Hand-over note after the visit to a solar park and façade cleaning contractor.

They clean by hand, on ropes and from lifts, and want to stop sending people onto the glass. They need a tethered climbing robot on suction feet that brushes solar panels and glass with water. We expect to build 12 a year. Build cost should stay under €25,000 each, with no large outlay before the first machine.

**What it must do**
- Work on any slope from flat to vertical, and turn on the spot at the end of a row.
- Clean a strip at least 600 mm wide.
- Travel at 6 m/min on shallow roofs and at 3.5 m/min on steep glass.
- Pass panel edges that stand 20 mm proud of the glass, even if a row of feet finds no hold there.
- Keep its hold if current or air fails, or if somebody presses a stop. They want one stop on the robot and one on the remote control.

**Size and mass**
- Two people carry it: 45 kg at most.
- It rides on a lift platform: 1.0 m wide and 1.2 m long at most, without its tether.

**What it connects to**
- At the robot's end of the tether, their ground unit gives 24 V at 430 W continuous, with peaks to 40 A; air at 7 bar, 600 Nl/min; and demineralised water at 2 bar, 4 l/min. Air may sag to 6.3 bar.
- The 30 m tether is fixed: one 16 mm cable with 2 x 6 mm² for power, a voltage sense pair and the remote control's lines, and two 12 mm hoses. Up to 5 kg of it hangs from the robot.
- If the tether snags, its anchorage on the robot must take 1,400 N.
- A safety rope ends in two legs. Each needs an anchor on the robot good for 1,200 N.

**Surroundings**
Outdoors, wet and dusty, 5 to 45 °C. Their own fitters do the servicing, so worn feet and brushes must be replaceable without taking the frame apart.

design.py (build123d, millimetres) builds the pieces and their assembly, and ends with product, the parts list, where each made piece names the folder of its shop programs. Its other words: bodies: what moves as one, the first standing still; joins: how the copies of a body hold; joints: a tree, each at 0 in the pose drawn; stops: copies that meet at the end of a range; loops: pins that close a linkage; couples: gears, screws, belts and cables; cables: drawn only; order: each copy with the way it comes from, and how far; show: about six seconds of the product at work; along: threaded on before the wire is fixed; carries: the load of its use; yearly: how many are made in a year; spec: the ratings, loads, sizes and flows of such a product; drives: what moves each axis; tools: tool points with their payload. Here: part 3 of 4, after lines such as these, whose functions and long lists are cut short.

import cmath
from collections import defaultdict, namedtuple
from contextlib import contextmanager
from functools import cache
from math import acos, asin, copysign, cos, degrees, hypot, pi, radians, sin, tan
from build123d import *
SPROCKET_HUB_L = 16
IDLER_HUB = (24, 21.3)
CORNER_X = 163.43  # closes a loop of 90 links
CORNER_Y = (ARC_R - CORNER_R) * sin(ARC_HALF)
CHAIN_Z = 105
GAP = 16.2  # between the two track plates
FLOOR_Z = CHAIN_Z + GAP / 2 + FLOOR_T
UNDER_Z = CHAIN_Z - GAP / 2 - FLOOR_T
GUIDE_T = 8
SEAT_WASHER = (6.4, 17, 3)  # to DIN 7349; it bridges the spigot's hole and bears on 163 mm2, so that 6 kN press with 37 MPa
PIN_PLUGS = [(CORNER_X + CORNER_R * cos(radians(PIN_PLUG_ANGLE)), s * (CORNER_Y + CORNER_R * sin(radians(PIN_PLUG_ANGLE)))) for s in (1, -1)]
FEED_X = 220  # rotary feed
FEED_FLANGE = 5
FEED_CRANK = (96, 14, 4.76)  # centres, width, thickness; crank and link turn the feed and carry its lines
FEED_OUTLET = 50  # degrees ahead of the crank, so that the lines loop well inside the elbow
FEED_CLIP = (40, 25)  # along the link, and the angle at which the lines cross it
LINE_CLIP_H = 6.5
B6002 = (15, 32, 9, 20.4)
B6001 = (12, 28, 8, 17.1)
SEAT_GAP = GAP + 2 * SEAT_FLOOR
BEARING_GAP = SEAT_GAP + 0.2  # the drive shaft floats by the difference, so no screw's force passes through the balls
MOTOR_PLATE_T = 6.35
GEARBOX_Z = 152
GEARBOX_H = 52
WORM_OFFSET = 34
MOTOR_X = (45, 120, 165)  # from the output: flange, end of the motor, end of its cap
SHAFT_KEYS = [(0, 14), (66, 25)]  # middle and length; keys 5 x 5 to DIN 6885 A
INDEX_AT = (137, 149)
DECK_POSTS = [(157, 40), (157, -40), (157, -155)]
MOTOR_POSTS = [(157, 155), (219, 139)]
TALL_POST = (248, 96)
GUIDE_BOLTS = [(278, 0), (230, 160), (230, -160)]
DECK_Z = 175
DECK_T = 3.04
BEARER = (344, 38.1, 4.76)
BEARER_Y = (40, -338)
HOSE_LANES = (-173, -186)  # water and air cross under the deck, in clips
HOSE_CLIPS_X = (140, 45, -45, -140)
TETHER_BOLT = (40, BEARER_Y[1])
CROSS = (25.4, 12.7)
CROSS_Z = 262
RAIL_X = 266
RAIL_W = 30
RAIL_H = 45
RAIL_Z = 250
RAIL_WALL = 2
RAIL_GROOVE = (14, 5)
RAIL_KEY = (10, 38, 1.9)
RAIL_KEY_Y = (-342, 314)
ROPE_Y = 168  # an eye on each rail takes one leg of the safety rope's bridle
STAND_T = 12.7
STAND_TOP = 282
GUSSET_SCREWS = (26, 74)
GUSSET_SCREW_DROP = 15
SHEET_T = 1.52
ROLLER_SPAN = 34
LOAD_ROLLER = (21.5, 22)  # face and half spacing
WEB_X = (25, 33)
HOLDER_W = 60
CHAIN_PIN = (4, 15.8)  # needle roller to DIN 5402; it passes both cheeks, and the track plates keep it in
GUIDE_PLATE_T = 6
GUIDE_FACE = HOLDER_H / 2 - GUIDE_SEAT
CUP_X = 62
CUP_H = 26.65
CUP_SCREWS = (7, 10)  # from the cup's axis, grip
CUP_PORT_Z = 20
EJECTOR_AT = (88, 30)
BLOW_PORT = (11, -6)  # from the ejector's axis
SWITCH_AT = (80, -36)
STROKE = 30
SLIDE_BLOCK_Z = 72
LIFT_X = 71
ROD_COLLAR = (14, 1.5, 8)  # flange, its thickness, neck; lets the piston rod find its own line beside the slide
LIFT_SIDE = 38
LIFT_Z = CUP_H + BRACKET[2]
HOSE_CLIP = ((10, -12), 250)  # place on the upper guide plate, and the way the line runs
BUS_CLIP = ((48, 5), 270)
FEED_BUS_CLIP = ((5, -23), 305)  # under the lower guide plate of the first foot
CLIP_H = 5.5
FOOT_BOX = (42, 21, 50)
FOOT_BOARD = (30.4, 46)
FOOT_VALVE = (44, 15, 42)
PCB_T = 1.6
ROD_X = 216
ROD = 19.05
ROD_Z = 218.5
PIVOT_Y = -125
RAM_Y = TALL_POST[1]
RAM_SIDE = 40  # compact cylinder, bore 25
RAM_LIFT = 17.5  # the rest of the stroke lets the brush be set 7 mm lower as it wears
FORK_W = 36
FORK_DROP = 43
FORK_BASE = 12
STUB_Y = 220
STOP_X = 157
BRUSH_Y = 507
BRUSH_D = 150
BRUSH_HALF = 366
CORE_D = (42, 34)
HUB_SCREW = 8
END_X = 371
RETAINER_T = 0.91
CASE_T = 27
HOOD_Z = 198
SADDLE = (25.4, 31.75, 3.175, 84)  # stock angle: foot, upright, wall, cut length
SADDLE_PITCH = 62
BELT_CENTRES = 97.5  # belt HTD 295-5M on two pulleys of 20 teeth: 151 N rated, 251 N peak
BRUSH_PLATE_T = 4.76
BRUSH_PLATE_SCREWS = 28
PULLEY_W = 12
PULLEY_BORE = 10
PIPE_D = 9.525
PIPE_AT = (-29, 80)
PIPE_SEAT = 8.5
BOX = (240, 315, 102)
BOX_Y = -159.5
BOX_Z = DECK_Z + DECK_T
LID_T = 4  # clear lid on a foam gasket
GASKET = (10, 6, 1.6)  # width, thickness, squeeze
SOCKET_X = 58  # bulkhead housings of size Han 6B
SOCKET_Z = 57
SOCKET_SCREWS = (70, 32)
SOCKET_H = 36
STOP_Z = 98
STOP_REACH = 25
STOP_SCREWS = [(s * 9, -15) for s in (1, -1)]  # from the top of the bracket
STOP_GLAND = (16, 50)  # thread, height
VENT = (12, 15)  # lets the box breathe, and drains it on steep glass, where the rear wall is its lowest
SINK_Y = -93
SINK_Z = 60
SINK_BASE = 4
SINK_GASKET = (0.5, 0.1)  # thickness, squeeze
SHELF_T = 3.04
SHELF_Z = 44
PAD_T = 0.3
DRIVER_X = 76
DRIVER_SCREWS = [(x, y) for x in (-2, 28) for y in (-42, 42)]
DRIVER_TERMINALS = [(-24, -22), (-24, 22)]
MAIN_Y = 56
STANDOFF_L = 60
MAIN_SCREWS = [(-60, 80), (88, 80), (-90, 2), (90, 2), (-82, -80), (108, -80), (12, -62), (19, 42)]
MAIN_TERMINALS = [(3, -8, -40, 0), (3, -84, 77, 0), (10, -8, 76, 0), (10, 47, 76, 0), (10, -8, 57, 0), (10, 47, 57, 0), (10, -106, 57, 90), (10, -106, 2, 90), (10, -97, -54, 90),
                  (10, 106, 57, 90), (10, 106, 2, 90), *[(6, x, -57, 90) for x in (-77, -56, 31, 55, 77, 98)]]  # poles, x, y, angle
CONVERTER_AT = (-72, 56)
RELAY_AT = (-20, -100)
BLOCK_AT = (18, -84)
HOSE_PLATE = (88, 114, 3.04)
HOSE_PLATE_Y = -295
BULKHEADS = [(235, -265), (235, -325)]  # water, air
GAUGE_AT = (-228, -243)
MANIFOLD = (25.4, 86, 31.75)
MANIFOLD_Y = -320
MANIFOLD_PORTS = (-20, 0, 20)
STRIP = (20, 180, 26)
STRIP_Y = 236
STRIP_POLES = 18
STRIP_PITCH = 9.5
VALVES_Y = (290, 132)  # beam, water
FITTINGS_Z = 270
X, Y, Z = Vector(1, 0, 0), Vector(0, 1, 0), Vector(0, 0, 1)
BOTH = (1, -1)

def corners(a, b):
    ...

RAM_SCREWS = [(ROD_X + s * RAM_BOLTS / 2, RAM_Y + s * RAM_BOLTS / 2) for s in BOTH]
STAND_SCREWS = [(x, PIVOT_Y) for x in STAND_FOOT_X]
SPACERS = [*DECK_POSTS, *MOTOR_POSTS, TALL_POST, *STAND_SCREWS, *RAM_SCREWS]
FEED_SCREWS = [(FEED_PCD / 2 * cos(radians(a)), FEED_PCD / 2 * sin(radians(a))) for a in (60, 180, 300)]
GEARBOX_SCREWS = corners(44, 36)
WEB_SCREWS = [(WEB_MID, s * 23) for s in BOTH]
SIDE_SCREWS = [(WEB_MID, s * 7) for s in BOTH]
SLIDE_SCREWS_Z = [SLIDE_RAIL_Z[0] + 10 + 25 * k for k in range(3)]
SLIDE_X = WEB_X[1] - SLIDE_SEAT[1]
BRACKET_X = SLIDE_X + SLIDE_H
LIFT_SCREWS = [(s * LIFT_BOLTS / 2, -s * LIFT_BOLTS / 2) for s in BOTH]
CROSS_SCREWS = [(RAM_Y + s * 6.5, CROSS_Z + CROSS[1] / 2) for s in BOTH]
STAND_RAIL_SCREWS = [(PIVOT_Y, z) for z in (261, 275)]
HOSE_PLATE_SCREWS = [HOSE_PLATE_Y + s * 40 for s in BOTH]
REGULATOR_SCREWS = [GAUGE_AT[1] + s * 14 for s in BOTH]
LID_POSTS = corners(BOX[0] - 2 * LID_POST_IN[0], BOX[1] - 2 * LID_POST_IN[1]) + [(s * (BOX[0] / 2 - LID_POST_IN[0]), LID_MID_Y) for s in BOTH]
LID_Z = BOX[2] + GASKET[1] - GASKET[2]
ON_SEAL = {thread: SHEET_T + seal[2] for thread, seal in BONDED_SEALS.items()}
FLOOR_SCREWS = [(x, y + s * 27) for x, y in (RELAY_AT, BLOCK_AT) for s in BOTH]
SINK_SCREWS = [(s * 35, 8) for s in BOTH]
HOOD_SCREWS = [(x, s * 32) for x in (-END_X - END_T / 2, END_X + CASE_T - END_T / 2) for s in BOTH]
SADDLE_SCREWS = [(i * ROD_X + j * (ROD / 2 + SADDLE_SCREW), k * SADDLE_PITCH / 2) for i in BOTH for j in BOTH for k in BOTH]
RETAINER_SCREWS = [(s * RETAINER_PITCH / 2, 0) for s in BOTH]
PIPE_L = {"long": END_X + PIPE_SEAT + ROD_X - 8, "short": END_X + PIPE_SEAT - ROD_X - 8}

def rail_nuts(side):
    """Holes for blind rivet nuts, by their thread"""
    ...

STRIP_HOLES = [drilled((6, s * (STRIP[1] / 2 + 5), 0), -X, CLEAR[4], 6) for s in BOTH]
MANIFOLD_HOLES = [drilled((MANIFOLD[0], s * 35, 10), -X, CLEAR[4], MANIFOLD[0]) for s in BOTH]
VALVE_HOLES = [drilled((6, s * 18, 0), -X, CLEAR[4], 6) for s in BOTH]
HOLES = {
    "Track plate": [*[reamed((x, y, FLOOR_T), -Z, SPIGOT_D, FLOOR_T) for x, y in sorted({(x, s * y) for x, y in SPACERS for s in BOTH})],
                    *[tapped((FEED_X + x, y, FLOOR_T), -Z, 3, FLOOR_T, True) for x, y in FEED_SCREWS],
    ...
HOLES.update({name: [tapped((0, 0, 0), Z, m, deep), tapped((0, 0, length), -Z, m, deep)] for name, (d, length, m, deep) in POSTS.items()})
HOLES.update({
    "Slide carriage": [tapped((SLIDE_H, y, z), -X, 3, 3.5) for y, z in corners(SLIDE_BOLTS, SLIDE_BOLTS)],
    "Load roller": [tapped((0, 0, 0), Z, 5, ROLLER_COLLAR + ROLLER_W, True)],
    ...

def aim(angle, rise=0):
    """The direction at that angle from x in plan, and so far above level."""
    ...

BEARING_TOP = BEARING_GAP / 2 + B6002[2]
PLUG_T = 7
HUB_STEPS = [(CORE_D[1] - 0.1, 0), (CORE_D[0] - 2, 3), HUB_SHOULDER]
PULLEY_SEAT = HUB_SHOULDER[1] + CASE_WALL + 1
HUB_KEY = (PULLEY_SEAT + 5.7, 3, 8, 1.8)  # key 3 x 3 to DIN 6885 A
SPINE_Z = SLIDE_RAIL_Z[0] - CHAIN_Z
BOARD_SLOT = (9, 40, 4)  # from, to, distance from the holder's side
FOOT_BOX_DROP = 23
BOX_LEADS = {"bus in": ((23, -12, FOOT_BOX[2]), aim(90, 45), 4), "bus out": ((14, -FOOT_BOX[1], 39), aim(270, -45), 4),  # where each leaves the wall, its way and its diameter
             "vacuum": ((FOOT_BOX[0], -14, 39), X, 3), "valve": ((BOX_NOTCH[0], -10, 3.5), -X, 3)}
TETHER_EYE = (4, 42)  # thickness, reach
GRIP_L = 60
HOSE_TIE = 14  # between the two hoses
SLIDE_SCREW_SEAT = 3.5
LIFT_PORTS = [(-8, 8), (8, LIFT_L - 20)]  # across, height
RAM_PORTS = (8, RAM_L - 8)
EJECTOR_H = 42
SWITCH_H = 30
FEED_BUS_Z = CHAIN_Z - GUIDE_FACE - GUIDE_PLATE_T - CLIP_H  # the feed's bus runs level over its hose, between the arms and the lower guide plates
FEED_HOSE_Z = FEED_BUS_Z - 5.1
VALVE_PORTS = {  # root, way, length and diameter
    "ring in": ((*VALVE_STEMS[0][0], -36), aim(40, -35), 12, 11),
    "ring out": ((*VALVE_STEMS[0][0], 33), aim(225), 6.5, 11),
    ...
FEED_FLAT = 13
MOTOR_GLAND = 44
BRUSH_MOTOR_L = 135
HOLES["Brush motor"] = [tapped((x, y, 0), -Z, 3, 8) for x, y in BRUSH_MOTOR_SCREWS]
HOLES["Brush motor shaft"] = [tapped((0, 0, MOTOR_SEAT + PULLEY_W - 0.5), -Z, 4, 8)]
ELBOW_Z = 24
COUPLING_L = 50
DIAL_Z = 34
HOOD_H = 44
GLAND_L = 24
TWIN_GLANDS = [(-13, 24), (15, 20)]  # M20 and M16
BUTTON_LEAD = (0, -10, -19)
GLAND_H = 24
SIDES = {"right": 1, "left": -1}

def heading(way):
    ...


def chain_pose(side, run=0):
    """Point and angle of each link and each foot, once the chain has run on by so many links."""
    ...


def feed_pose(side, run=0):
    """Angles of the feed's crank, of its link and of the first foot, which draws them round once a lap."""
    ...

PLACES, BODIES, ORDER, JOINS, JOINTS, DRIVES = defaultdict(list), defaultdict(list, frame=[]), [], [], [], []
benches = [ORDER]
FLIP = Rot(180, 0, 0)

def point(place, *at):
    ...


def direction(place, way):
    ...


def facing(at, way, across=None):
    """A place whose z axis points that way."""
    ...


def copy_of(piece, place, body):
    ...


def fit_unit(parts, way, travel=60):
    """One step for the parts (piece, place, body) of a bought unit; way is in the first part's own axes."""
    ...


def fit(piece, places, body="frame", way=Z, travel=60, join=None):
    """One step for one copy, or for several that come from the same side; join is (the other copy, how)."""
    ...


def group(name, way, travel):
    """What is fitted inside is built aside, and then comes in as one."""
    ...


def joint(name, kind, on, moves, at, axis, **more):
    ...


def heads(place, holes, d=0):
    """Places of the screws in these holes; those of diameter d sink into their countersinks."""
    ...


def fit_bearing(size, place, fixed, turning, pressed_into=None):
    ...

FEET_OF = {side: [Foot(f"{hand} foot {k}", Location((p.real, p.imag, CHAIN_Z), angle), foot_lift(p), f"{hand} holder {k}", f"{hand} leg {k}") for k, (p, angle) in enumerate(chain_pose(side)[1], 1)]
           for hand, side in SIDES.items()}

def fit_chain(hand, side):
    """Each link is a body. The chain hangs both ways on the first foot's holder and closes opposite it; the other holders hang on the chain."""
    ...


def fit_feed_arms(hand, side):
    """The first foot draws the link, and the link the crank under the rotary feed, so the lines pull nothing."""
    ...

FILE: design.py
def fit_holder(foot):
    at, body = foot.place, foot.holder
    with group(f"{foot.name} holder", direction(at, X), 60):
        fit("Foot holder", at, body)
        for s in BOTH:
            fit("Load roller", at * facing((LOAD_ROLLER[0], s * LOAD_ROLLER[1], 0), -X, Y * s), body, X)
        fit("Sunk screw M5x20", heads(at, [h for h in HOLES["Foot holder"] if h.sink], 5), body)
        fit("Slide rail", at * Pos(SLIDE_X, 0, SPINE_Z), body, X)
        fit("Cap screw M3x10", [at * facing((SLIDE_X + SLIDE_SCREW_SEAT, 0, z - CHAIN_Z), X) for z in SLIDE_SCREWS_Z], body)
        fit("Foot valve", at * Pos(WEB_X[0], HOLDER_W / 2, 0), body, Y)
        corner = at * Pos(WEB_X[0], -HOLDER_W / 2, -FOOT_BOX_DROP)
        box = fit("Foot box", corner, body, -Y)
        fit("Foot board", corner * facing((sum(BOARD_SLOT[:2]) / 2, -BOARD_SLOT[2], FOOT_BOX[2] - 1.5 - FOOT_BOARD[1] / 2), -Y, X), body, -Y, join=(box, "glue"))
        for s in BOTH:
            fit("Cap screw M3x20", [at * facing((x, s * (HOLDER_W / 2 + FOOT_VALVE[1]), z), Y * s) for x, z in SIDE_SCREWS], body)
    fit("Chain pin", at * Pos(0, ROLLER_SPAN / 2, -CHAIN_PIN[1] / 2), body, -Z)


def fit_leg(foot):
    """The guide plates close the holder round the track; then the leg slides up its rail."""
    at, leg, plates = foot.place, foot.leg, []
    for piece, place in (("Lower guide plate", at * FLIP * Pos(0, 0, GUIDE_FACE)), ("Upper guide plate", at * Pos(0, 0, GUIDE_FACE))):
        with group(f"{foot.name} {piece.lower()}", direction(place, Z), 60):
            plates.append(fit(piece, place, foot.holder))
            fit("Track roller", [place * Pos(0, s * ROLLER_SPAN / 2, 0) * FLIP for s in BOTH], foot.holder)
        fit("Cap screw M4x12", [place * Pos(x, y, GUIDE_PLATE_T) for x, y in WEB_SCREWS], foot.holder)
    sole = at * Pos(0, 0, foot.lift - CHAIN_Z)
    bracket, cup, rod_end = sole * Pos(BRACKET_X, 0, CUP_H), sole * Pos(CUP_X, 0, 0), at * Pos(LIFT_X, 0, GUIDE_FACE)
    with group(f"{foot.name} leg", -Z, 100):
        fit("Foot bracket", bracket, leg)
        fit("Slide carriage", sole * Pos(SLIDE_X, 0, SLIDE_BLOCK_Z), leg, -X)
        fit("Sunk screw M3x8", heads(bracket, HOLES["Foot bracket"][-4:], 3), leg)
        barrel, piston = fit_unit([("Lift cylinder", sole * Pos(LIFT_X, 0, LIFT_Z), leg), ("Lift piston", rod_end * Pos(0, 0, -ROD_COLLAR[1]), foot.holder)], Z, 80)
        fit("Button screw M5x16", [sole * Pos(LIFT_X + x, y, CUP_H) * FLIP for x, y in LIFT_SCREWS], leg)
        with group(f"{foot.name} cup", -Z, 80):
            fit_unit([("Cup plate", cup, leg), ("Cup seal", cup, leg)], -Z)
            fit("Ejector", sole * Pos(*EJECTOR_AT, CUP_PORT_Z), leg)
            fit("Vacuum switch", sole * Pos(*SWITCH_AT, CUP_PORT_Z), leg)
        fit("Sealing screw M5x16", [cup * Pos(s * CUP_SCREWS[0], 0, CUP_H - CUP_SCREWS[1]) * FLIP for s in BOTH], leg)
        fit("Rod collar", rod_end, foot.holder)
    fit("Rod washer", rod_end * Pos(0, 0, GUIDE_PLATE_T + 0.1), foot.holder)
    fit("Button screw M5x16", rod_end * Pos(0, 0, GUIDE_PLATE_T + 1.3), foot.holder)
    first = any(foot is feet[0] for feet in FEET_OF.values())
    for piece, (spot, angle), up in (("Hose clip", HOSE_CLIP, 1), ("Bus clip", FEED_BUS_CLIP, -1) if first else ("Bus clip", BUS_CLIP, 1)):  # barbs drawn as a plain stem
        fit(piece, at * facing((*spot, up * (GUIDE_FACE + GUIDE_PLATE_T)), Z * up, aim(angle + 90)), foot.holder, join=(plates[up > 0], "press"))
    joint(f"{foot.name} lift", "slide", foot.holder, leg, point(at, LIFT_X, 0, 0), Z, range=[-foot.lift, STROKE - foot.lift])
    DRIVES.append({"joint": f"{foot.name} lift", "by": [piston, barrel], "rated": 288, "peak": 343, "speed": 160})  # at 7 bar: lifting, standing


RAMS = {side: Location((side * ROD_X, RAM_Y, FLOOR_Z), 90 * side) for side in BOTH}
GEARBOXES = {side: Location((side * CORNER_X, CORNER_Y, GEARBOX_Z), 90 - 90 * side) for side in BOTH}


def fit_track(hand, side):
    """Built upside down on its upper plate."""
    mid = Location((0, 0, CHAIN_Z), 90 - 90 * side)
    spot = lambda at, z: Pos(side * at[0], at[1], z)
    centre = complex(side * CORNER_X, CORNER_Y)
    pins = sorted((p for p, angle in chain_pose(side)[0]), key=lambda p: p.imag)
    axis, idle = [Location((c.real, c.imag, CHAIN_Z), heading(seated - c)) for c, seated in ((centre, pins[-1]), (centre.conjugate(), pins[0]))]
    drive, idler, feed = f"{hand} drive", f"{hand} idler", f"{hand} feed"

    fit("Track plate", mid * Pos(0, 0, GAP / 2))
    ring = fit_bearing(6002, axis * Pos(0, 0, BEARING_GAP / 2), "frame", drive)
    shaft = fit("Drive shaft", axis, drive, join=(ring, "press"))
    fit("Distance ring", axis * Pos(0, 0, SPROCKET_HUB_L / 2), drive, -Z)
    fit("Sprocket key", axis * Pos(B6002[0] / 2 - 3, 0, SHAFT_KEYS[0][0]), drive, X, 20)
    fit("Drive sprocket", axis, drive, -Z)
    fit("Distance ring", axis * Pos(0, 0, -BEARING_GAP / 2), drive, -Z)
    fit("Idler plug", idle * Pos(0, 0, SEAT_GAP / 2))
    fit("Idler axle", idle * Pos(0, 0, -SEAT_GAP / 2), way=-Z)
    fit("Button screw M6x16", idle * Pos(0, 0, SEAT_GAP / 2 + PLUG_T))
    with group(f"{hand} idler wheel", -Z, 60):
        wheel = fit("Idler wheel", idle, idler)
        for face in (idle, idle * FLIP):
            fit("Idler bush", face * Pos(0, 0, IDLER_HUB[1] / 2), idler, join=(wheel, "press"))
    fit("Track spacer", [spot(at, CHAIN_Z - GAP / 2) for at in SPACERS], way=-Z)
    fit("Guide bush", [spot(at, CHAIN_Z + GAP / 2) * FLIP for at in GUIDE_BOLTS])
    fit("Chain guide", mid * Pos(0, 0, -GUIDE_T / 2), way=-Z)
    fit("Guide bush", [spot(at, CHAIN_Z - GAP / 2) for at in GUIDE_BOLTS], way=-Z)
    fit_chain(hand, side)
    for foot in FEET_OF[side]:
        fit_holder(foot)
    fit("Track plate", mid * FLIP * Pos(0, 0, GAP / 2))
    JOINS.append([fit_bearing(6002, axis * FLIP * Pos(0, 0, BEARING_GAP / 2), "frame", drive), shaft, "press"])
    fit("Shaft washer", axis * FLIP * Pos(0, 0, BEARING_TOP), drive)
    fit("Locking screw M6x12", axis * FLIP * Pos(0, 0, BEARING_TOP + 1.6), drive)
    fit("Idler plug", idle * FLIP * Pos(0, 0, SEAT_GAP / 2))
    fit("Button screw M6x16", idle * FLIP * Pos(0, 0, SEAT_GAP / 2 + PLUG_T))
    # To change a holder: run it to the rear corner, take off its leg and guide plates and both plugs, and push its pin out. An old chain is opened there, and draws the new one in.
    fit("Pin plug", [spot(at, UNDER_Z) for at in PIN_PLUGS], way=-Z)
    fit("Pin plug", [spot(at, FLOOR_Z) * FLIP for at in PIN_PLUGS], way=-Z)
    fit("Seat washer", [spot(at, UNDER_Z) * FLIP for at in SPACERS])
    on_washers = lambda spots: [spot(at, UNDER_Z - SEAT_WASHER[2]) * FLIP for at in spots]

    # To tighten the chain: slacken these three bolts, push them outward in their slots, and clamp the plates on the bushes again.
    for piece, z in (("Washer M6", UNDER_Z), ("Cap screw M6x35", UNDER_Z - 1.6)):
        fit(piece, [spot(at, z) * FLIP for at in GUIDE_BOLTS])
    for piece, z in (("Washer M6", FLOOR_Z), ("Lock nut M6", FLOOR_Z + 1.6)):
        fit(piece, [spot(at, z) for at in GUIDE_BOLTS])
    for piece, spots in (("Deck post", DECK_POSTS), ("Motor post", MOTOR_POSTS), ("Tall post", [TALL_POST])):
        fit(piece, [spot(at, FLOOR_Z) for at in spots])
        fit("Cap screw M6x35", on_washers(spots))
    fit("Pivot stand", Location((side * ROD_X, PIVOT_Y, ROD_Z), 90 - 90 * side))
    fit("Cap screw M6x35", on_washers(STAND_SCREWS))

    ram, fork = f"{hand} beam lift", spot((ROD_X, RAM_Y), ROD_Z)
    fit_unit([("Beam cylinder", RAMS[side], "frame"), ("Beam piston", fork * Pos(0, 0, -FORK_DROP), ram)], Z)
    fit("Cap screw M6x35", on_washers(RAM_SCREWS))
    fit("Lift fork", fork, ram)
    fit("Cap screw M6x20", fork * Pos(0, 0, FORK_BASE - FORK_DROP), ram, travel=80)
    joint(ram, "slide", "frame", ram, fork.position, Z, range=[0, RAM_LIFT])

    union = spot((FEED_X, 0), FLOOR_Z)
    fit_unit([("Feed stator", union * Rot(0, 0, 90 - 90 * side), "frame"), ("Feed rotor", union * Rot(0, 0, feed_pose(side)[0]), feed)], Z, 100)
    fit("Cap screw M3x8", [spot((FEED_X + x, y), FLOOR_Z + FEED_FLANGE) for x, y in FEED_SCREWS])
    for foot in FEET_OF[side]:
        fit_leg(foot)
    fit_feed_arms(hand, side)

    gearbox = GEARBOXES[side]
    fit("Motor key", axis * Pos(B6002[0] / 2 - 3, 0, SHAFT_KEYS[1][0]), drive, X, 20)
    fit("Motor plate", gearbox * (Pos(0, 0, -MOTOR_PLATE_T) if side > 0 else FLIP), way=Z * side)
    fit("Button screw M6x16", [spot(at, GEARBOX_Z) for at in MOTOR_POSTS])
    fit("Index sensor", spot(INDEX_AT, GEARBOX_Z))
    motor, cap = [gearbox * facing((-x, -WORM_OFFSET, GEARBOX_H / 2), -X, -Y) for x in MOTOR_X[:2]]
    by = fit_unit([("Gearbox", gearbox, "frame"), ("Gearbox output", axis * Pos(0, 0, GEARBOX_Z - CHAIN_Z), drive), ("Drive motor", motor, "frame"), ("Encoder cap", cap, "frame")], Z)
    fit("Cap screw M5x50", [gearbox * Pos(x, y, GEARBOX_H - 8) for x, y in GEARBOX_SCREWS])
    joint(drive, "hinge", "frame", drive, axis.position, Z)
    joint(idler, "hinge", "frame", idler, idle.position, Z)
    DRIVES.append({"joint": drive, "by": by[:2], "rated": 10, "peak": 10, "speed": 268, "brake": True})  # 7.9 m/min; a vertical wall asks 7.8 N m, and the driver's current limit sets the peak


IN_BOX = Pos(0, BOX_Y, BOX_Z)
ON_MAIN = IN_BOX * Pos(0, MAIN_Y, ON_SEAL[3] + STANDOFF_L + PCB_T)
SOCKETS = {(i, j): IN_BOX * facing((i * SOCKET_X, j * BOX[1] / 2, SOCKET_Z), Y * j, X * -j) for i in BOTH for j in BOTH}
PLUGS = {(1, 1): "Twin plug", (-1, 1): "Twin plug", (1, -1): "Tether plug", (-1, -1): "Socket cap"}

def fit_controls():
    deck = fit("Deck", Pos(0, 0, DECK_Z))
    fit("Clinch nut M4", [Pos(x, BOX_Y + y, DECK_Z) * FLIP for x, y in FLOOR_SCREWS], join=(deck, "press"))
    fit("Bearer", Pos(0, BEARER_Y[1], BOX_Z))
    fit("Button screw M6x16", [Pos(s * DECK_POSTS[0][0], BEARER_Y[1], BOX_Z + BEARER[2]) for s in BOTH])
    fit("Lock nut M6", [Pos(s * DECK_POSTS[0][0], BEARER_Y[1], DECK_Z) * FLIP for s in BOTH])
    fit("Button screw M6x20", Pos(*TETHER_BOLT, BOX_Z + BEARER[2]))
    fit("Tether eye", Pos(*TETHER_BOLT, DECK_Z - TETHER_EYE[0]), way=-Z)
    fit("Lock nut M6", Pos(*TETHER_BOLT, DECK_Z - TETHER_EYE[0]) * FLIP)
    fit("Line clip", [facing((x, y, DECK_Z), -Z, Y) for x in HOSE_CLIPS_X for y in HOSE_LANES], join=(deck, "press"))
    box = fit("Control box", IN_BOX)
    seals = [copy_of("Corner seal", IN_BOX * Location((i * BOX[0] / 2, j * BOX[1] / 2, 0), heading(complex(i, j)) + 135), "frame") for i in BOTH for j in BOTH]
    benches[-1].append({"put": seals, "in_place": "poured"})
    JOINS.extend([seal, box, "glue"] for seal in seals)
    for place in SOCKETS.values():
        fit("Clinch nut M4", [place * Pos(x, y, -SHEET_T) * FLIP for x, y in corners(*SOCKET_SCREWS)], join=(box, "press"))
    fit("Bonded seal M4", [IN_BOX * Pos(x, y, SHEET_T) for x, y in LID_POSTS + FLOOR_SCREWS], travel=110)
    fit("Lid post", [IN_BOX * Pos(x, y, ON_SEAL[4]) for x, y in LID_POSTS], travel=110)
    fit("Cap screw M4x14", [IN_BOX * Pos(x, y, -DECK_T) * FLIP for x, y in LID_POSTS])
    rear = IN_BOX * Pos(0, -BOX[1] / 2, 0)
    for piece, nut, (thread, z) in (("Vent", "Vent nut", VENT), ("Cable gland", "Gland nut", STOP_GLAND)):
        fit(piece, rear * facing((0, 0, z), -Y, X))
        fit(nut, rear * facing((0, SHEET_T, z), Y, X))
    with group("stop button", -Y, 60):
        bracket = fit("Stop bracket", rear * Pos(0, 0, STOP_Z))
        fit("Clinch nut M4", [rear * facing((x, -SHELF_T, STOP_Z + z), -Y) for x, z in STOP_SCREWS], join=(bracket, "press"))
        fit("Stop button", rear * Pos(0, -STOP_REACH, STOP_Z))
        fit("Button nut", rear * Pos(0, -STOP_REACH, STOP_Z - SHELF_T) * FLIP)
    fit("Sealing screw M4x8", [rear * facing((x, SHEET_T, STOP_Z + z), Y) for x, z in STOP_SCREWS])
    for (i, j), place in SOCKETS.items():
        socket = fit("Socket", place)
        fit("Sealing screw M4x8", [place * Pos(x, y, 4) for x, y in corners(*SOCKET_SCREWS)])
        fit(PLUGS[i, j], place * Pos(0, 0, SOCKET_H), join=(socket, "clamp"))  # by the socket's locking clip
    fit("Stop relay", IN_BOX * Pos(*RELAY_AT, ON_SEAL[4]), travel=110)
    fit("Distribution block", IN_BOX * Pos(*BLOCK_AT, ON_SEAL[4]), travel=110)
    fit("Sealing screw M4x12", [IN_BOX * Pos(x, y, ON_SEAL[4] + 4) for x, y in FLOOR_SCREWS], travel=110)
    for side in BOTH:
        wall = IN_BOX * Location((0, SINK_Y, 0), 90 - 90 * side)
        seat = wall * Pos(DRIVER_X, 0, SHELF_Z + SHELF_T)
        with group(f"driver {side:+}", Z, 70):
            shelf = fit("Driver shelf", wall * Pos(BOX[0] / 2 - SHEET_T, 0, SHELF_Z))
            fit("Clinch nut M4", [wall * facing((BOX[0] / 2 - SHEET_T - SHELF_T, y, SINK_Z + z), -X) for y, z in SINK_SCREWS], join=(shelf, "press"))
            fit("Thermal pad", seat)
            with group(f"driver board {side:+}", Z, 60):
                board = fit("Driver board", seat * Pos(0, 0, PAD_T))
                fit("Driver terminal", [seat * Location((x, y, PAD_T + PCB_T), 90) for x, y in DRIVER_TERMINALS], join=(board, "solder"))
            fit("Button screw M3x6", [seat * Pos(x, y, PAD_T + PCB_T) for x, y in DRIVER_SCREWS])
        base = BOX[0] / 2 + SINK_GASKET[0] - SINK_GASKET[1]
        fit("Sink gasket", wall * facing((BOX[0] / 2, 0, SINK_Z), X, Y))
        fit("Heat sink", wall * Pos(base, 0, SINK_Z), way=X)
        fit("Sealing screw M4x12", [wall * facing((base + SINK_BASE, y, SINK_Z + z), X) for y, z in SINK_SCREWS])
    fit("Bonded seal M3", [IN_BOX * Pos(x, MAIN_Y + y, SHEET_T) for x, y in MAIN_SCREWS], travel=110)
    fit("Standoff", [IN_BOX * Pos(x, MAIN_Y + y, ON_SEAL[3]) for x, y in MAIN_SCREWS], travel=110)
    with group("main board", Z, 60):
        board = fit("Main board", ON_MAIN * Pos(0, 0, -PCB_T))
        for size in (3, 6, 10):
            fit(f"Terminal {size} way", [ON_MAIN * Location((x, y, 0), angle) for poles, x, y, angle in MAIN_TERMINALS if poles == size], join=(board, "solder"))
        fit("Converter", ON_MAIN * Pos(*CONVERTER_AT), join=(board, "solder"))
    fit("Button screw M3x6", [ON_MAIN * Pos(x, y) for x, y in MAIN_SCREWS])
    with group("lid", Z, 60):
        lid = fit("Lid", IN_BOX * Pos(0, 0, LID_Z))
        fit("Lid gasket", IN_BOX * Pos(0, 0, LID_Z - GASKET[1]), way=-Z, join=(lid, "glue"))
    fit("Sealing screw M4x12", [IN_BOX * Pos(x, y, LID_Z + LID_T) for x, y in LID_POSTS])


def fit_upper_frame():
    fit("Cross member", Pos(0, RAM_Y, CROSS_Z + CROSS[1] / 2))
    fit("Cap screw M6x25", [Pos(s * TALL_POST[0], RAM_Y, CROSS_Z + CROSS[1]) for s in BOTH])
    for hand, side in SIDES.items():
        middle, corner = side * (RAIL_X + RAIL_W / 2), Pos(side * RAIL_X, PIVOT_Y + STAND_T / 2, STAND_TOP)
        groove = RAIL_Z + RAIL_H - RAIL_GROOVE[1]
        with group(f"{hand} rail", X * side, 120):
            rail = fit(f"{hand.title()} rail", Pos(side * RAIL_X, 0, RAIL_Z))
            for thread, holes in rail_nuts(side).items():
                for place in heads(Pos(side * RAIL_X, 0, RAIL_Z), holes):
                    fit(f"Rivet nut M{thread}", place, join=(rail, "crimp"))
            fit("Rail key", [Pos(middle, y, groove) for y in RAIL_KEY_Y])
            fit("Button screw M3x6", [Pos(middle, y + s * 11, groove + RAIL_KEY[2]) for y in RAIL_KEY_Y for s in BOTH])
            fit("Rope sleeve", Pos(middle, ROPE_Y, RAIL_Z + RAIL_WALL))
            fit("Cap screw M8x55", Pos(middle, ROPE_Y, RAIL_Z) * FLIP)
            fit("Rope eye", Pos(middle, ROPE_Y, RAIL_Z + RAIL_H))
            fit_hose_plate() if side > 0 else fit_air_supply()
        fit("Cap screw M5x12", [facing((side * (RAIL_X + RAIL_WALL), y, z), X * side) for y, z in CROSS_SCREWS + STAND_RAIL_SCREWS])
        fit(f"{hand.title()} gusset", corner)
        fit("Button screw M4x12", [corner * facing((-side * SHEET_T, y, -GUSSET_SCREW_DROP), X * -side) for y in GUSSET_SCREWS], travel=110)
        fit("Cap screw M4x12", [corner * facing((-side * x, SHEET_T, -GUSSET_SCREW_DROP), Y) for x in GUSSET_SCREWS], travel=120)


def fit_hose_plate():
    under = RAIL_Z - HOSE_PLATE[2]
    with group("hose plate", -X, 80):
        fit("Hose plate", Pos(RAIL_X, HOSE_PLATE_Y, under))
        fit("Bulkhead elbow", [Location((x, y, RAIL_Z), angle) for (x, y), angle in zip(BULKHEADS, (216, 200))])
        fit("Bulkhead nut", [Pos(x, y, under) * FLIP for x, y in BULKHEADS])
    fit("Cap screw M5x16", [Pos(RAIL_X + RAIL_W / 2, y, under) * FLIP for y in HOSE_PLATE_SCREWS])


def fit_air_supply():
    port, manifold, strip = Pos(*GAUGE_AT, RAIL_Z), Pos(-RAIL_X, MANIFOLD_Y, FITTINGS_Z), Pos(-RAIL_X, STRIP_Y, FITTINGS_Z)
    with group("manifold", X, 60):
        fit("Manifold", manifold)
        fit("Blanking plug", manifold * facing(HOLES["Manifold"][0].at, -Y))
        fit("Pressure switch", manifold * facing(HOLES["Manifold"][-1].at, -Z))
        fit("Manifold elbow", manifold * facing(HOLES["Manifold"][1].at, -Z, (1, 2, 0)))
        for y in MANIFOLD_PORTS:
            fit("Push in fitting", manifold * facing((MANIFOLD[0], y, 0), X))
    fit("Cap screw M4x35", heads(manifold, MANIFOLD_HOLES))
    with group("regulator", X, 80):
        fit("Regulator", port)
        case, dial, pointer = fit_unit([("Gauge", port, "frame"), ("Gauge dial", port * Pos(0, 0, DIAL_Z), "frame"), ("Gauge hand", port * Location((0, 0, DIAL_Z + 1), -65), "frame")], Z)
        JOINS.extend([[dial, case, "glue"], [pointer, dial, "press"]])
    fit("Cap screw M5x16", [Pos(-RAIL_X - RAIL_W / 2, y, RAIL_Z - 3) * FLIP for y in REGULATOR_SCREWS])
    fit("Terminal strip", strip, way=X)
    fit("Cap screw M4x16", heads(strip, STRIP_HOLES))
    for piece, y in zip(("Beam valve", "Water valve"), VALVES_Y):
        place = Location((-RAIL_X - RAIL_W, y, FITTINGS_Z), 180)
        fit(piece, place, way=X)
        fit("Cap screw M4x16", heads(place, VALVE_HOLES))


BRUSH_AXIS = Pos(0, BRUSH_Y, BRUSH_D / 2)


def fit_head():
    """Built up from the belt case toward the left end."""
    on = lambda x, z=0, way=1: BRUSH_AXIS * facing((x, 0, z), X * way, Y)
    case_place, seat = BRUSH_AXIS * Pos(END_X, 0, 0), BRUSH_HALF + PULLEY_SEAT
    case = fit("Belt case", case_place, "beam")
    ring = fit_bearing(6001, on(END_X + B6001[2], way=-1), "beam", "brush", case)
    retainer = case_place * Pos(-RETAINER_T, 0, 0)
    fit("Bearing retainer", retainer, "beam", -X)
    fit("Button screw M3x6", [retainer * facing((0, y, z), -X) for y, z in RETAINER_SCREWS], "beam")
    plate, motor = case_place * Pos(-BRUSH_PLATE_T, 0, BELT_CENTRES), on(END_X - BRUSH_PLATE_T, BELT_CENTRES)
    with group("brush motor on its plate", -X, 60):
        fit("Brush motor plate", plate, "beam")
        by = fit_unit([("Brush motor", motor, "beam"), ("Brush motor shaft", motor, "brush motor")], -Z)
        fit("Sunk screw M3x10", heads(plate, HOLES["Brush motor plate"], 3), "beam")
    fit("Button screw M5x12", [plate * facing((0, s * BRUSH_PLATE_SCREWS, 0), -X) for s in BOTH], "beam", travel=150)
    fit("Drive hub", on(BRUSH_HALF), "brush", -Z, 180, join=(ring, "press"))
    fit("Brush", on(0), "brush", -Z, 180)
    fit("Cap screw M4x10", BRUSH_AXIS * facing((BRUSH_HALF - HUB_SCREW, CORE_D[0] / 2 - 0.6, 0), Y), "brush", travel=80)
    fit("Pulley spacer", on(END_X + B6001[2]), "brush")
    fit("Pulley key", on(BRUSH_HALF) * Pos(PULLEY_BORE / 2 - HUB_KEY[3], 0, HUB_KEY[0]), "brush")
    benches[-1][-1] = {"put": ["Pulley key-1"], "path": [[0, 5, 0], [30, 0, 0]]}
    shafts = ((0, "brush"), (BELT_CENTRES, "brush motor"))
    with group("belt drive", X, 40):  # the belt can't pass the flanges, so it goes on with both pulleys
        fit_unit([("Pulley", on(seat, z), body) for z, body in shafts], Z)
        benches[-1].append({"put": [copy_of("Belt", BRUSH_AXIS * Pos(seat + PULLEY_W / 2, 0, BELT_CENTRES / 2), "beam")], "in_place": "wound"})
    for z, body in shafts:
        fit("Pulley washer", on(seat + PULLEY_W, z), body)
        fit("Locking screw M4x8", on(seat + PULLEY_W + 1, z), body)
    fit("Belt cover", case_place * Pos(CASE_T, 0, 0), "beam", X)
    fit("Sunk screw M4x10", heads(case_place * Pos(CASE_T, 0, 0), HOLES["Belt cover"][:-1], 4), "beam")

    pipe = BRUSH_AXIS * Pos(0, *PIPE_AT)
    long = fit("Long spray pipe", pipe * Pos(END_X + PIPE_SEAT - PIPE_L["long"], 0, 0), "beam", -X)
    tee = fit("Spray tee", pipe * Pos(-ROD_X, 0, 0), "beam", -X, join=(long, "press"))
    fit("Short spray pipe", pipe * Pos(-END_X - PIPE_SEAT, 0, 0), "beam", -X, join=(tee, "press"))
    end_place = BRUSH_AXIS * Pos(-END_X, 0, 0)
    with group("end plate", -X, 60):  # it comes off with its bearing and hub to change the brush
        end = fit("End plate", end_place, "beam")
        ring = fit_bearing(6001, on(-END_X - B6001[2]), "beam", "brush", end)
        fit("Idle hub", on(-BRUSH_HALF, way=-1), "brush", -Z, join=(ring, "press"))
        fit("Cap screw M4x6", BRUSH_AXIS * facing((HUB_SCREW - BRUSH_HALF, HUB_STEPS[0][0] / 2, 0), Y), "brush")  # its head slides in the core's slot
    for name, place, s in (("Belt case", case_place, 1), ("End plate", end_place, -1)):
        screw = next(h for h in HOLES[name] if h.way == Y)
        fit("Set screw M4x6", place * facing((screw.at.X, PIPE_AT[0] - PIPE_D / 2 - 6, PIPE_AT[1]), -Y), "beam")
        fit("Flush plug", pipe * facing((s * (END_X + PIPE_SEAT), 0, 0), X * s), "beam")
    top = Pos(0, BRUSH_Y, HOOD_Z)
    with group("hood", Z, 60):
        hood = fit("Hood", top, "beam")
        fit("Clinch nut M5", [top * Pos(x, y, -SHEET_T) * FLIP for x, y in SADDLE_SCREWS], "beam", join=(hood, "press"))
    fit("Button screw M5x12", [top * Pos(x, y) for x, y in HOOD_SCREWS], "beam")
    fit("Saddle", [top * Location((i * ROD_X + j * ROD / 2, 0, 0), 90 - 90 * j) for i in BOTH for j in BOTH], "beam")
    fit("Button screw M5x8", [top * Pos(x, y, SADDLE[2]) for x, y in SADDLE_SCREWS], "beam")

    for hand, side in SIDES.items():
        with group(f"{hand} rod", Z, 60):
            rod = fit("Rod", Pos(side * ROD_X, 0, ROD_Z), "beam")
            stub = fit("Rod stub", Location((side * (ROD_X - ROD / 2), STUB_Y, ROD_Z), 90 + 90 * side), "beam", X, join=(rod, "weld"))  # TIG
            fit("Rod bush", [facing((side * ROD_X, y, ROD_Z), X) for y in (PIVOT_Y, RAM_Y)], "beam", join=(rod, "press"))
            fit("Rod sleeve", [facing((side * ROD_X, BRUSH_Y + s * SADDLE_PITCH / 2, ROD_Z), X) for s in BOTH], "beam", join=(rod, "press"))
            stop = Pos(side * STOP_X, STUB_Y, 0)  # this screw rests on the gearbox and sets the brush's contact
            fit("Rivet nut M6", stop * Pos(0, 0, ROD_Z + ROD / 2), "beam", join=(stub, "crimp"))
            fit("Thin nut M6", stop * Pos(0, 0, ROD_Z + ROD / 2), "beam")
            fit("Hex screw M6x35", stop * Pos(0, 0, GEARBOX_Z + GEARBOX_H + 35), "beam")
        for piece, way in (("Cap screw M5x35", side), ("Lock nut M5", -side)):
            fit(piece, [facing((side * ROD_X + way * (ROD / 2 + SADDLE[2]), BRUSH_Y + s * SADDLE_PITCH / 2, ROD_Z), X * way) for s in BOTH], "beam")
    joint("beam", "hinge", "frame", "beam", (0, PIVOT_Y, ROD_Z), X, range=[0, BEAM_SWING])
    joint("brush motor", "hinge", "beam", "brush motor", on(END_X, BELT_CENTRES).position, X)
    joint("brush", "hinge", "beam", "brush", BRUSH_AXIS.position, X)
    DRIVES.append({"joint": "beam", "by": ["Beam cylinder-1", "Beam piston-1"], "rated": 117, "peak": 152, "speed": 10})
    DRIVES.append({"joint": "brush", "by": by, "rated": 2.4, "peak": 4, "speed": 1800})


BEAM_SWING = round(degrees(asin(RAM_LIFT / (RAM_Y - PIVOT_Y))), 1)

# Screws without a lock nut or locking patch go in with medium thread locker, pipe threads with sealant. The lid's go in dry, for the locker cracks acrylic.
fit_track("right", 1)
with group("left track", -X, 300):
    fit_track("left", -1)
with group("controls", Z, 150):
    fit_controls()
fit("Bearer", Pos(0, BEARER_Y[0], BOX_Z), way=X, travel=600)
fit("Button screw M6x16", [Pos(s * x, y, BOX_Z + BEARER[2] * (y == BEARER_Y[0])) for x, y in DECK_POSTS for s in BOTH], travel=120)
fit_upper_frame()
with group("cleaning head", Y, 620):
    fit_head()
for s in BOTH:
    for y, carrier in ((PIVOT_Y, "frame"), (RAM_Y, "beam")):
        pin_place = facing((s * (ROD_X - FORK_W / 2), y, ROD_Z), X * s, Y)
        ORDER.append({"put": [copy_of("Pivot pin", pin_place, carrier)], "path": [[-45 * s, 0, 0], [0, -y, 0], [0, 0, 150]]})
        fit("E clip", pin_place * Pos(0, 0, FORK_W + 0.25), carrier, -X, 25)

SPLITTERS = [Location((-162, 295, z), -55) for z in (266, 249)]
TETHER_END = facing((40, -496, 222), (-8, -42, -19), (21, -4, 0))
GRIP = TETHER_END * Pos(0, 0, COUPLING_L + 6)
LEAD_END = facing((82, 119, 272), X, Z)
TIE = facing((-5, -506, 217), (9, -36, -28), (4, 1, 0))
fit("Y connector", SPLITTERS, travel=80)
fit("Tether coupling", TETHER_END)
fit("Cable grip", GRIP)
fit("Lead coupling", LEAD_END, way=X)
fit("Hose tie", TIE)

# ---------------------------------------------------------------- cables and hoses
CABLES = []
BLACK, GREY, PALE = "black rubber", "#8c8f8a plastic", "#b5b0a2 plastic"
WIRE, WHITE_WIRE, YELLOW = "#f08a30 plastic", "white plastic", "#b8c832 plastic"
ORIGIN = Pos()
# Free lengths of the loops, alike on every foot and on both tracks. Over a whole lap and the whole stroke none is taut or bent under three diameters
HOSE_SLACK, BUS_SLACK = 250, 185  # from foot to foot
ELBOW_SLACK = 135  # from the rotary feed to the link's clip
FEED_HOSE_SLACK, FEED_BUS_SLACK = 170, 160  # from there to the first foot
EJECTOR_SLACK, LIFT_SLACK = 85, 100  # from the valves to the leg
VACUUM_LEAD_SLACK, LIFT_LEAD_SLACK = 90, 60
LOOP_STEPS = 16
TETHER_Y = -740  # the tether runs on to the ground unit


def port(at, way, place=ORIGIN, body="frame"):
    """Where a line ends, and the way that mouth faces; or where a clip holds it, and the way it runs."""
    return body, Vector(point(place, *at)), Vector(direction(place, way))


def via(*points, place=ORIGIN, body="frame"):
    return [(body, Vector(point(place, *p)), None) for p in points]


def line(d, finish, *stations):
    bisector = lambda a, b, c: ((c[1] - b[1]).normalized() + (b[1] - a[1]).normalized()).normalized()
    ways = [stations[0][2], *[bisector(a, b, c) if b[2] is None else b[2] for a, b, c in zip(stations, stations[1:], stations[2:])], -stations[-1][2]]
    CABLES.append({"d": d, "finish": finish, "through": [[body, [round(v, 1) for v in at], [round(v, 3) for v in way]] for (body, at, _), way in zip(stations, ways)]})


def coil(x, y, radius, z, turns, start, sense):
    """Spare lead, tied up."""
    return via(*[(x + (radius - 0.7 * k) * cos(radians(start + sense * 60 * k)), y + (radius - 0.7 * k) * sin(radians(start + sense * 60 * k)), z + 0.5 * k) for k in range(6 * turns + 1)])


@cache
def bight(start, leaving, end, arriving, bow, length):
    """Points and ways along a springy line of that length: each short piece lines up with its neighbours, while a pull closes the gap at the far end."""
    n, axes = LOOP_STEPS, range(3)
    span, pull = [(end[i] - start[i]) / length for i in axes], [0, 0, 0]
    ways = [leaving, *[[span[i] + bow[i] * sin(2 * pi * k / n) for i in axes] for k in range(1, n)], arriving]
    reach = lambda k: [(sum(parts) - (parts[0] + parts[-1]) / 2) / n for parts in zip(*ways[:k + 1])]
    for _ in range(n * n):
        gap = [wanted - got for wanted, got in zip(span, reach(n))]
        pull = [pull[i] + gap[i] / 5 for i in axes]
        for k in range(1, n):
            way = [ways[k - 1][i] + ways[k + 1][i] + pull[i] + gap[i] + bow[i] * (1 - 2 * k / n) / 25 for i in axes]
            ways[k] = [part / hypot(*way) for part in way]
    return [([at + length * part for at, part in zip(start, reach(k))], tuple(ways[k])) for k in range(0, n, 2)]


def slack(a, b, length, bow, place=ORIGIN):
    """The stations of a free loop that bows one way between two mouths or clips, which both face it."""
    shape = bight(*map(tuple, (a[1], a[2], b[1], -b[2], Vector(bow).normalized())), length)
    return [*[port(at, way, place, (a if 2 * k < len(shape) else b)[0]) for k, (at, way) in enumerate(shape)], port(b[1], b[2], place, b[0])]


def valve_port(name, **on):
    at, way, reach, _ = VALVE_PORTS[name]
    return port(Vector(WEB_X[0], HOLDER_W / 2) + Vector(at) + way * reach, way, **on)


def box_lead(name, **on):
    at, way, _ = BOX_LEADS[name]
    return port(Vector(WEB_X[0], -HOLDER_W / 2, -FOOT_BOX_DROP) + Vector(at), way, **on)


def in_clip(clip, sense=1, up=1, **on):
    return port((*clip[0], up * (GUIDE_FACE + GUIDE_PLATE_T + CLIP_H)), aim(clip[1]) * sense, **on)


def wire_leg(foot):
    """Four tubes and two leads follow the leg through its stroke; the valves' lead lies in the corner between holder and lower guide plate."""
    holder, own = {"body": foot.holder}, {"place": foot.place, "body": foot.holder}
    leg = {"place": Pos(0, 0, foot.lift - CHAIN_Z), "body": foot.leg}
    cap_end, rod_end = [port((LIFT_X + LIFT_SIDE / 2 + 8, y, LIFT_Z + z + 12), Z, **leg) for y, z in LIFT_PORTS]
    nozzle, blow = [port((EJECTOR_AT[0] + x, EJECTOR_AT[1] + y, CUP_PORT_Z + EJECTOR_H), Z, **leg) for x, y in ((0, 0), BLOW_PORT)]
    for outlet, end, length, bow in (("nozzle", nozzle, EJECTOR_SLACK, aim(0, 60)), ("blow-off", blow, EJECTOR_SLACK, aim(90, 45)), ("lift", rod_end, LIFT_SLACK, aim(60, 20)), ("lower", cap_end, LIFT_SLACK, aim(60, -45))):
        line(4, PALE, *slack(valve_port(outlet, **holder), end, length, bow, foot.place))
    line(3, PALE, *slack(box_lead("vacuum", **holder), port((*SWITCH_AT, CUP_PORT_Z + SWITCH_H), Z, **leg), VACUUM_LEAD_SLACK, X, foot.place))
    line(2.5, PALE, *slack(port((52, -44, -FOOT_BOX_DROP), -Z, **holder), port((LIFT_X - 6, -LIFT_SIDE / 2, LIFT_Z + 12), -Y, **leg), LIFT_LEAD_SLACK, -Z, foot.place))
    socket = valve_port("lead")[1]
    line(3, BLACK, box_lead("valve", **own), port((socket.X, -HOLDER_W / 2, socket.Z), Y, **own), valve_port("lead", **own))


def wire_ring(foot, last, bus):
    """Air runs as a ring from foot to foot, and the bus as a line. The hose winds down round the bus from its clip to the underside of the next valve."""
    # Each potted box is changed with its leads, which end in M8 plugs; these are left out
    own, near = {"place": foot.place, "body": foot.holder}, {"place": last.place, "body": last.holder}
    outward = Vector(direction(foot.place, X)) + Vector(direction(last.place, X))
    line(8, BLACK, valve_port("ring out", **own), *slack(in_clip(HOSE_CLIP, **own), valve_port("ring in", **near), HOSE_SLACK, outward))
    if bus:
        over_box = ((BUS_CLIP[0][0], 2 - HOLDER_W / 2), BUS_CLIP[1])
        line(4, BLACK, *slack(box_lead("bus out", **own), in_clip(BUS_CLIP, -1, **near), BUS_SLACK, outward)[:-1], in_clip(BUS_CLIP, **near), in_clip(over_box, **near), box_lead("bus in", **near))


def wire_feed(hand, first, crank_angle, link_angle):
    """Hose and bus loop from the rotary feed to one clip on the link, inside the elbow and the lane of the holders' spines, and from there to the first foot."""
    hub, foot = Location((SIDES[hand] * FEED_X, 0, 0), crank_angle), {"place": first.place, "body": first.holder}
    link = Location(point(hub, FEED_CRANK[0], 0, 0), link_angle)

    def along_arms(z, end, length):
        outlet = port(aim(FEED_OUTLET) * FEED_FLAT + Z * z, aim(FEED_OUTLET), hub, f"{hand} feed")
        onward, back = [port((FEED_CLIP[0], 0, z), aim(FEED_CLIP[1]) * s, link, f"{hand} feed link") for s in BOTH]
        return slack(outlet, back, ELBOW_SLACK, direction(link, -Y))[:-1] + slack(onward, end, length, direction(link, -Y))

    line(6, BLACK, *along_arms(FEED_HOSE_Z, valve_port("feed", **foot), FEED_HOSE_SLACK))
    line(4, GREY, *along_arms(FEED_BUS_Z, in_clip(FEED_BUS_CLIP, -1, -1, **foot), FEED_BUS_SLACK)[:-1], in_clip(FEED_BUS_CLIP, 1, -1, **foot),
         in_clip(((24, -39), 335), 1, -1, **foot), port((41, -44, -FOOT_BOX_DROP), aim(180, -60), **foot))


def wire_feet(hand, side):
    feet = FEET_OF[side]
    for foot, last in zip(feet, feet[-1:] + feet):
        wire_ring(foot, last, bus=last is not feet[0])
        wire_leg(foot)
    wire_feed(hand, feet[0], *feed_pose(side)[:2])


def lay_hoses():
    water, air = [port((24, 0, ELBOW_Z), X, place) for place in PLACES["Bulkhead elbow"]]
    water_out, air_out = [port((0, 0, -18), -Z, place) for place in PLACES["Bulkhead elbow"]]
    outlets = [port((0, 0, 18), Z, place) for place in PLACES["Push in fitting"]]
    beam_valve, water_valve = PLACES["Beam valve"][0], PLACES["Water valve"][0]
    under_deck = lambda y, way: [port((x, y, DECK_Z - LINE_CLIP_H), X * way) for x in HOSE_CLIPS_X[::-way]]
    line(12, "#1c94d8 plastic", water, *via((163, -321, 276), (76, -377, 275), (28, -420, 258), (1, -466, 238)), port((HOSE_TIE / 2, 0, 0), Z, TIE), *via((18, -540, 180), (34, -581, 140), (46, -660, 36)), port((52, TETHER_Y, 6), Y))
    line(12, "#34363a plastic", air, *via((151, -357, 284), (64, -387, 291), (14, -414, 278), (-16, -454, 250)), port((-HOSE_TIE / 2, 0, 0), Z, TIE), *via((-1, -541, 186), (10, -582, 144), (18, -660, 36)), port((22, TETHER_Y, 6), Y))
    line(10, BLACK, air_out, *via((203, -352, 190), (132, -397, 188), (58, -418, 188), (-18, -410, 192), (-94, -371, 200), (-158, -316, 199), (-206, -268, 162)), port((*GAUGE_AT, RAIL_Z - 54), -Z))
    line(10, BLACK, port((0, -32, -22), -Y, PLACES["Regulator"][0]), port((24, 0, ELBOW_Z), X, PLACES["Manifold elbow"][0]))
    line(8, BLACK, outlets[2], *via((-190, -282, 256), (-186, -232, 216), (-184, -150, 190), (-188, -64, 184), (-208, -18, 174)), port((-FEED_X, -5, FLOOR_Z + 24), Z))
    line(8, BLACK, outlets[1], *via((-188, -310, 244), (-182, -272, 196), (-180, -220, 172)), *under_deck(HOSE_LANES[1], 1), *via((180, -160, 169), (186, -70, 168), (212, -26, 170)), port((FEED_X, -5, FLOOR_Z + 24), Z))
    line(8, BLACK, outlets[0], *via((-182, -326, 256), (-176, -270, 226), (-174, -150, 204), (-178, 14, 204), (-180, 112, 198), (-228, 166, 192), (-294, 188, 224), (-307, 222, 262)), port((10, 38, 0), Y, beam_valve))
    line(8, BLACK, water_out, *via((226, -246, 184), (200, -202, 158), (170, -176, 158)), *under_deck(HOSE_LANES[0], -1),
         *via((-174, -164, 168), (-173, -132, 184), (-162, -80, 194), (-168, 20, 194), (-178, 118, 184), (-240, 140, 184), (-318, 84, 214), (-322, 84, 258)),
         port((14, 13, 0), Y, water_valve))
    line(8, BLACK, port((14, 0, 15), Z, water_valve), *via((-345, 122, 310), (-382, 146, 280), (-362, 188, 248), (-296, 214, 238), (-232, 262, 202)),
         *via((-ROD_X, 330, 203), (-ROD_X, 390, 196), body="beam"), port((0, -22, 0), -Y, PLACES["Spray tee"][0], "beam"))
    for k, (splitter, z) in enumerate(zip(SPLITTERS, RAM_PORTS[::-1])):
        line(8, BLACK, port((12, 10 * k - 6, -15), -Z, beam_valve), *via((-294, 326 - 10 * k, 230), (-258, 345 - 10 * k, 246), (-218, 338 - 10 * k, 276)), port((-22, 0, 0), -X, splitter))
        line(6, BLACK, port((22, -7, 0), X, splitter), *via((-120, 228, 254 - 14 * k), (-106, 176, 236 - 14 * k), (-126 - 12 * k, 122, 196 - 8 * k)), port((0, RAM_SIDE / 2 + 14, z), Y, RAMS[-1]))
        line(6, BLACK, port((22, 7, 0), X, splitter), *via((-108, 228, 262 - 12 * k), (-80, 160, 262 - 10 * k), (-24, 124, 254 - 7 * k), (62, 122, 256 - 7 * k), (132 + 12 * k, 106, 204)), port((0, RAM_SIDE / 2 + 14, z), Y, RAMS[1]))


def lay_cables():
    gland = lambda i, j, x=0: port((x, 0, SOCKET_H + HOOD_H + GLAND_L), Z, SOCKETS[i, j])
    strip = lambda pole, row=1: port((STRIP[0] - 4 - RAIL_X, STRIP_Y + STRIP_PITCH * (pole - (STRIP_POLES + 1) / 2), FITTINGS_Z + 6 * row), X)
    motor = {side: port((-sum(MOTOR_X[1:]) / 2, -WORM_OFFSET - 18, GEARBOX_H / 2 + MOTOR_GLAND), -Y, GEARBOXES[side]) for side in BOTH}
    switch = {side: port((RAM_SIDE / 2 + 3, 0, 46), Z, RAMS[side]) for side in BOTH}
    index = {side: port((side * INDEX_AT[0], INDEX_AT[1], GEARBOX_Z + 24), Z) for side in BOTH}
    line(16, "#606164 rubber", gland(1, -1), port((0, 0, 0), -Z, TETHER_END))
    line(16, "#606164 rubber", port((0, 0, COUPLING_L), Z, TETHER_END), port((0, 0, GRIP_L), Z, GRIP), *via((24, -652, 126), (33, -684, 44)), port((37, TETHER_Y, 8), Y))
    for s in BOTH:  # the grip's two legs lead the tether's pull past coupling, plug and box into the deck
        line(2, "stainless steel", port((s, -TETHER_EYE[1], TETHER_EYE[0] / 2), -Y, PLACES["Tether eye"][0]), port((3 * s, -9, 0), (0, -1, -3), GRIP))
    line(12, GREY, gland(1, 1, TWIN_GLANDS[0][0]), motor[1])
    line(12, GREY, gland(-1, 1, TWIN_GLANDS[0][0]), *via((-42, 193, 236), (0, 244, 242), (26, 286, 234), (0, 314, 226)), motor[-1])
    line(10, GREY, gland(-1, 1, TWIN_GLANDS[1][0]), *via((-106, 142, 244), (-166, 150, 266)), strip(1))  # 16 x 0.5 mm2: feet, sensors and valves
    line(8, BLACK, gland(1, 1, TWIN_GLANDS[1][0]), *via((14, 134, 224), (-70, 136, 218), (-146, 158, 240), (-196, 220, 258)), strip(10, -1))  # 2 x 1.5 mm2: brush motor
    line(4, BLACK, port(BUTTON_LEAD, -Y, PLACES["Stop button"][0]), port((0, -BOX[1] / 2 - 51, 64), -Z, IN_BOX), port((0, 0, GLAND_H), Z, PLACES["Cable gland"][0]))
    line(10, GREY, strip(10), *via((-208, 264, 276), (-160, 250, 228), (-70, 232, 218), (-6, 220, 222), (67, 231, 232), (126, 259, 254), (192, 284, 276), (244, 280, 262), (246, 316, 214)),
         *via((ROD_X + 4, 372, 200), (ROD_X - 8, 430, 180), (ROD_X - 18, 474, 167), body="beam"), port((END_X - BRUSH_MOTOR_L, 0, BELT_CENTRES), -X, BRUSH_AXIS, "beam"))
    line(5, WIRE, switch[1], *via((236, 134, 200), (250, 126, 262)), *coil(192, 80, 60, 285, 3, 75, 1), port((0, 0, COUPLING_L), Z, LEAD_END))
    line(5, BLACK, port((0, 0, 0), -Z, LEAD_END), *via((20, 116, 272), (-100, 120, 274), (-170, 156, 282)), strip(2))
    line(5, WIRE, switch[-1], *via((-238, 58, 200), (-250, 50, 262)), *coil(-204, 84, 57, 285, 2, -90, 1), *via((-150, 76, 296), (-186, 156, 290)), strip(3))
    line(5, GREY, index[-1], *via((-140, 134, 250), (-150, 104, 290)), *coil(-222, 76, 56, 299, 2, -20, -1), *via((-230, 34, 310), (-262, 100, 310), (-216, 160, 298)), strip(4))
    line(4, GREY, index[1], *via((138, 138, 256)), *coil(194, 80, 44, 292, 2, 180, 1), *via((150, 44, 306), (118, 44, 306), (100, 110, 296), (40, 150, 280), (-150, 184, 276)), strip(5))
    line(4, BLACK, port((-FEED_X, 6, FLOOR_Z + 24), Z), *via((-192, 36, 196), (-186, 130, 232), (-200, 184, 262)), strip(6, -1))
    line(4, BLACK, port((FEED_X, 6, FLOOR_Z + 24), Z), *via((190, 40, 196), (150, 118, 240), (40, 158, 272), (-150, 194, 282)), strip(7))
    line(4, BLACK, port((7, -32, -27), -Z, PLACES["Beam valve"][0]), *via((-288, 306, 216), (-240, 288, 236), (-232, 286, 258)), strip(14, -1))
    line(4, BLACK, port((33, 0, -27), -Z, PLACES["Water valve"][0]), *via((-300, 146, 222), (-240, 160, 236), (-232, 166, 258)), strip(2, -1))
    line(4, BLACK, port((0, 0, SWITCH_H), Z, PLACES["Pressure switch"][0]), *via((-266, -336, 204), (-276, -290, 222), (-276, -216, 228)), *[port((-276, y, RAIL_Z - 2.5), Y) for y in (-160, 90)],
         *via((-250, 136, 240), (-228, 172, 252)), strip(3, -1))
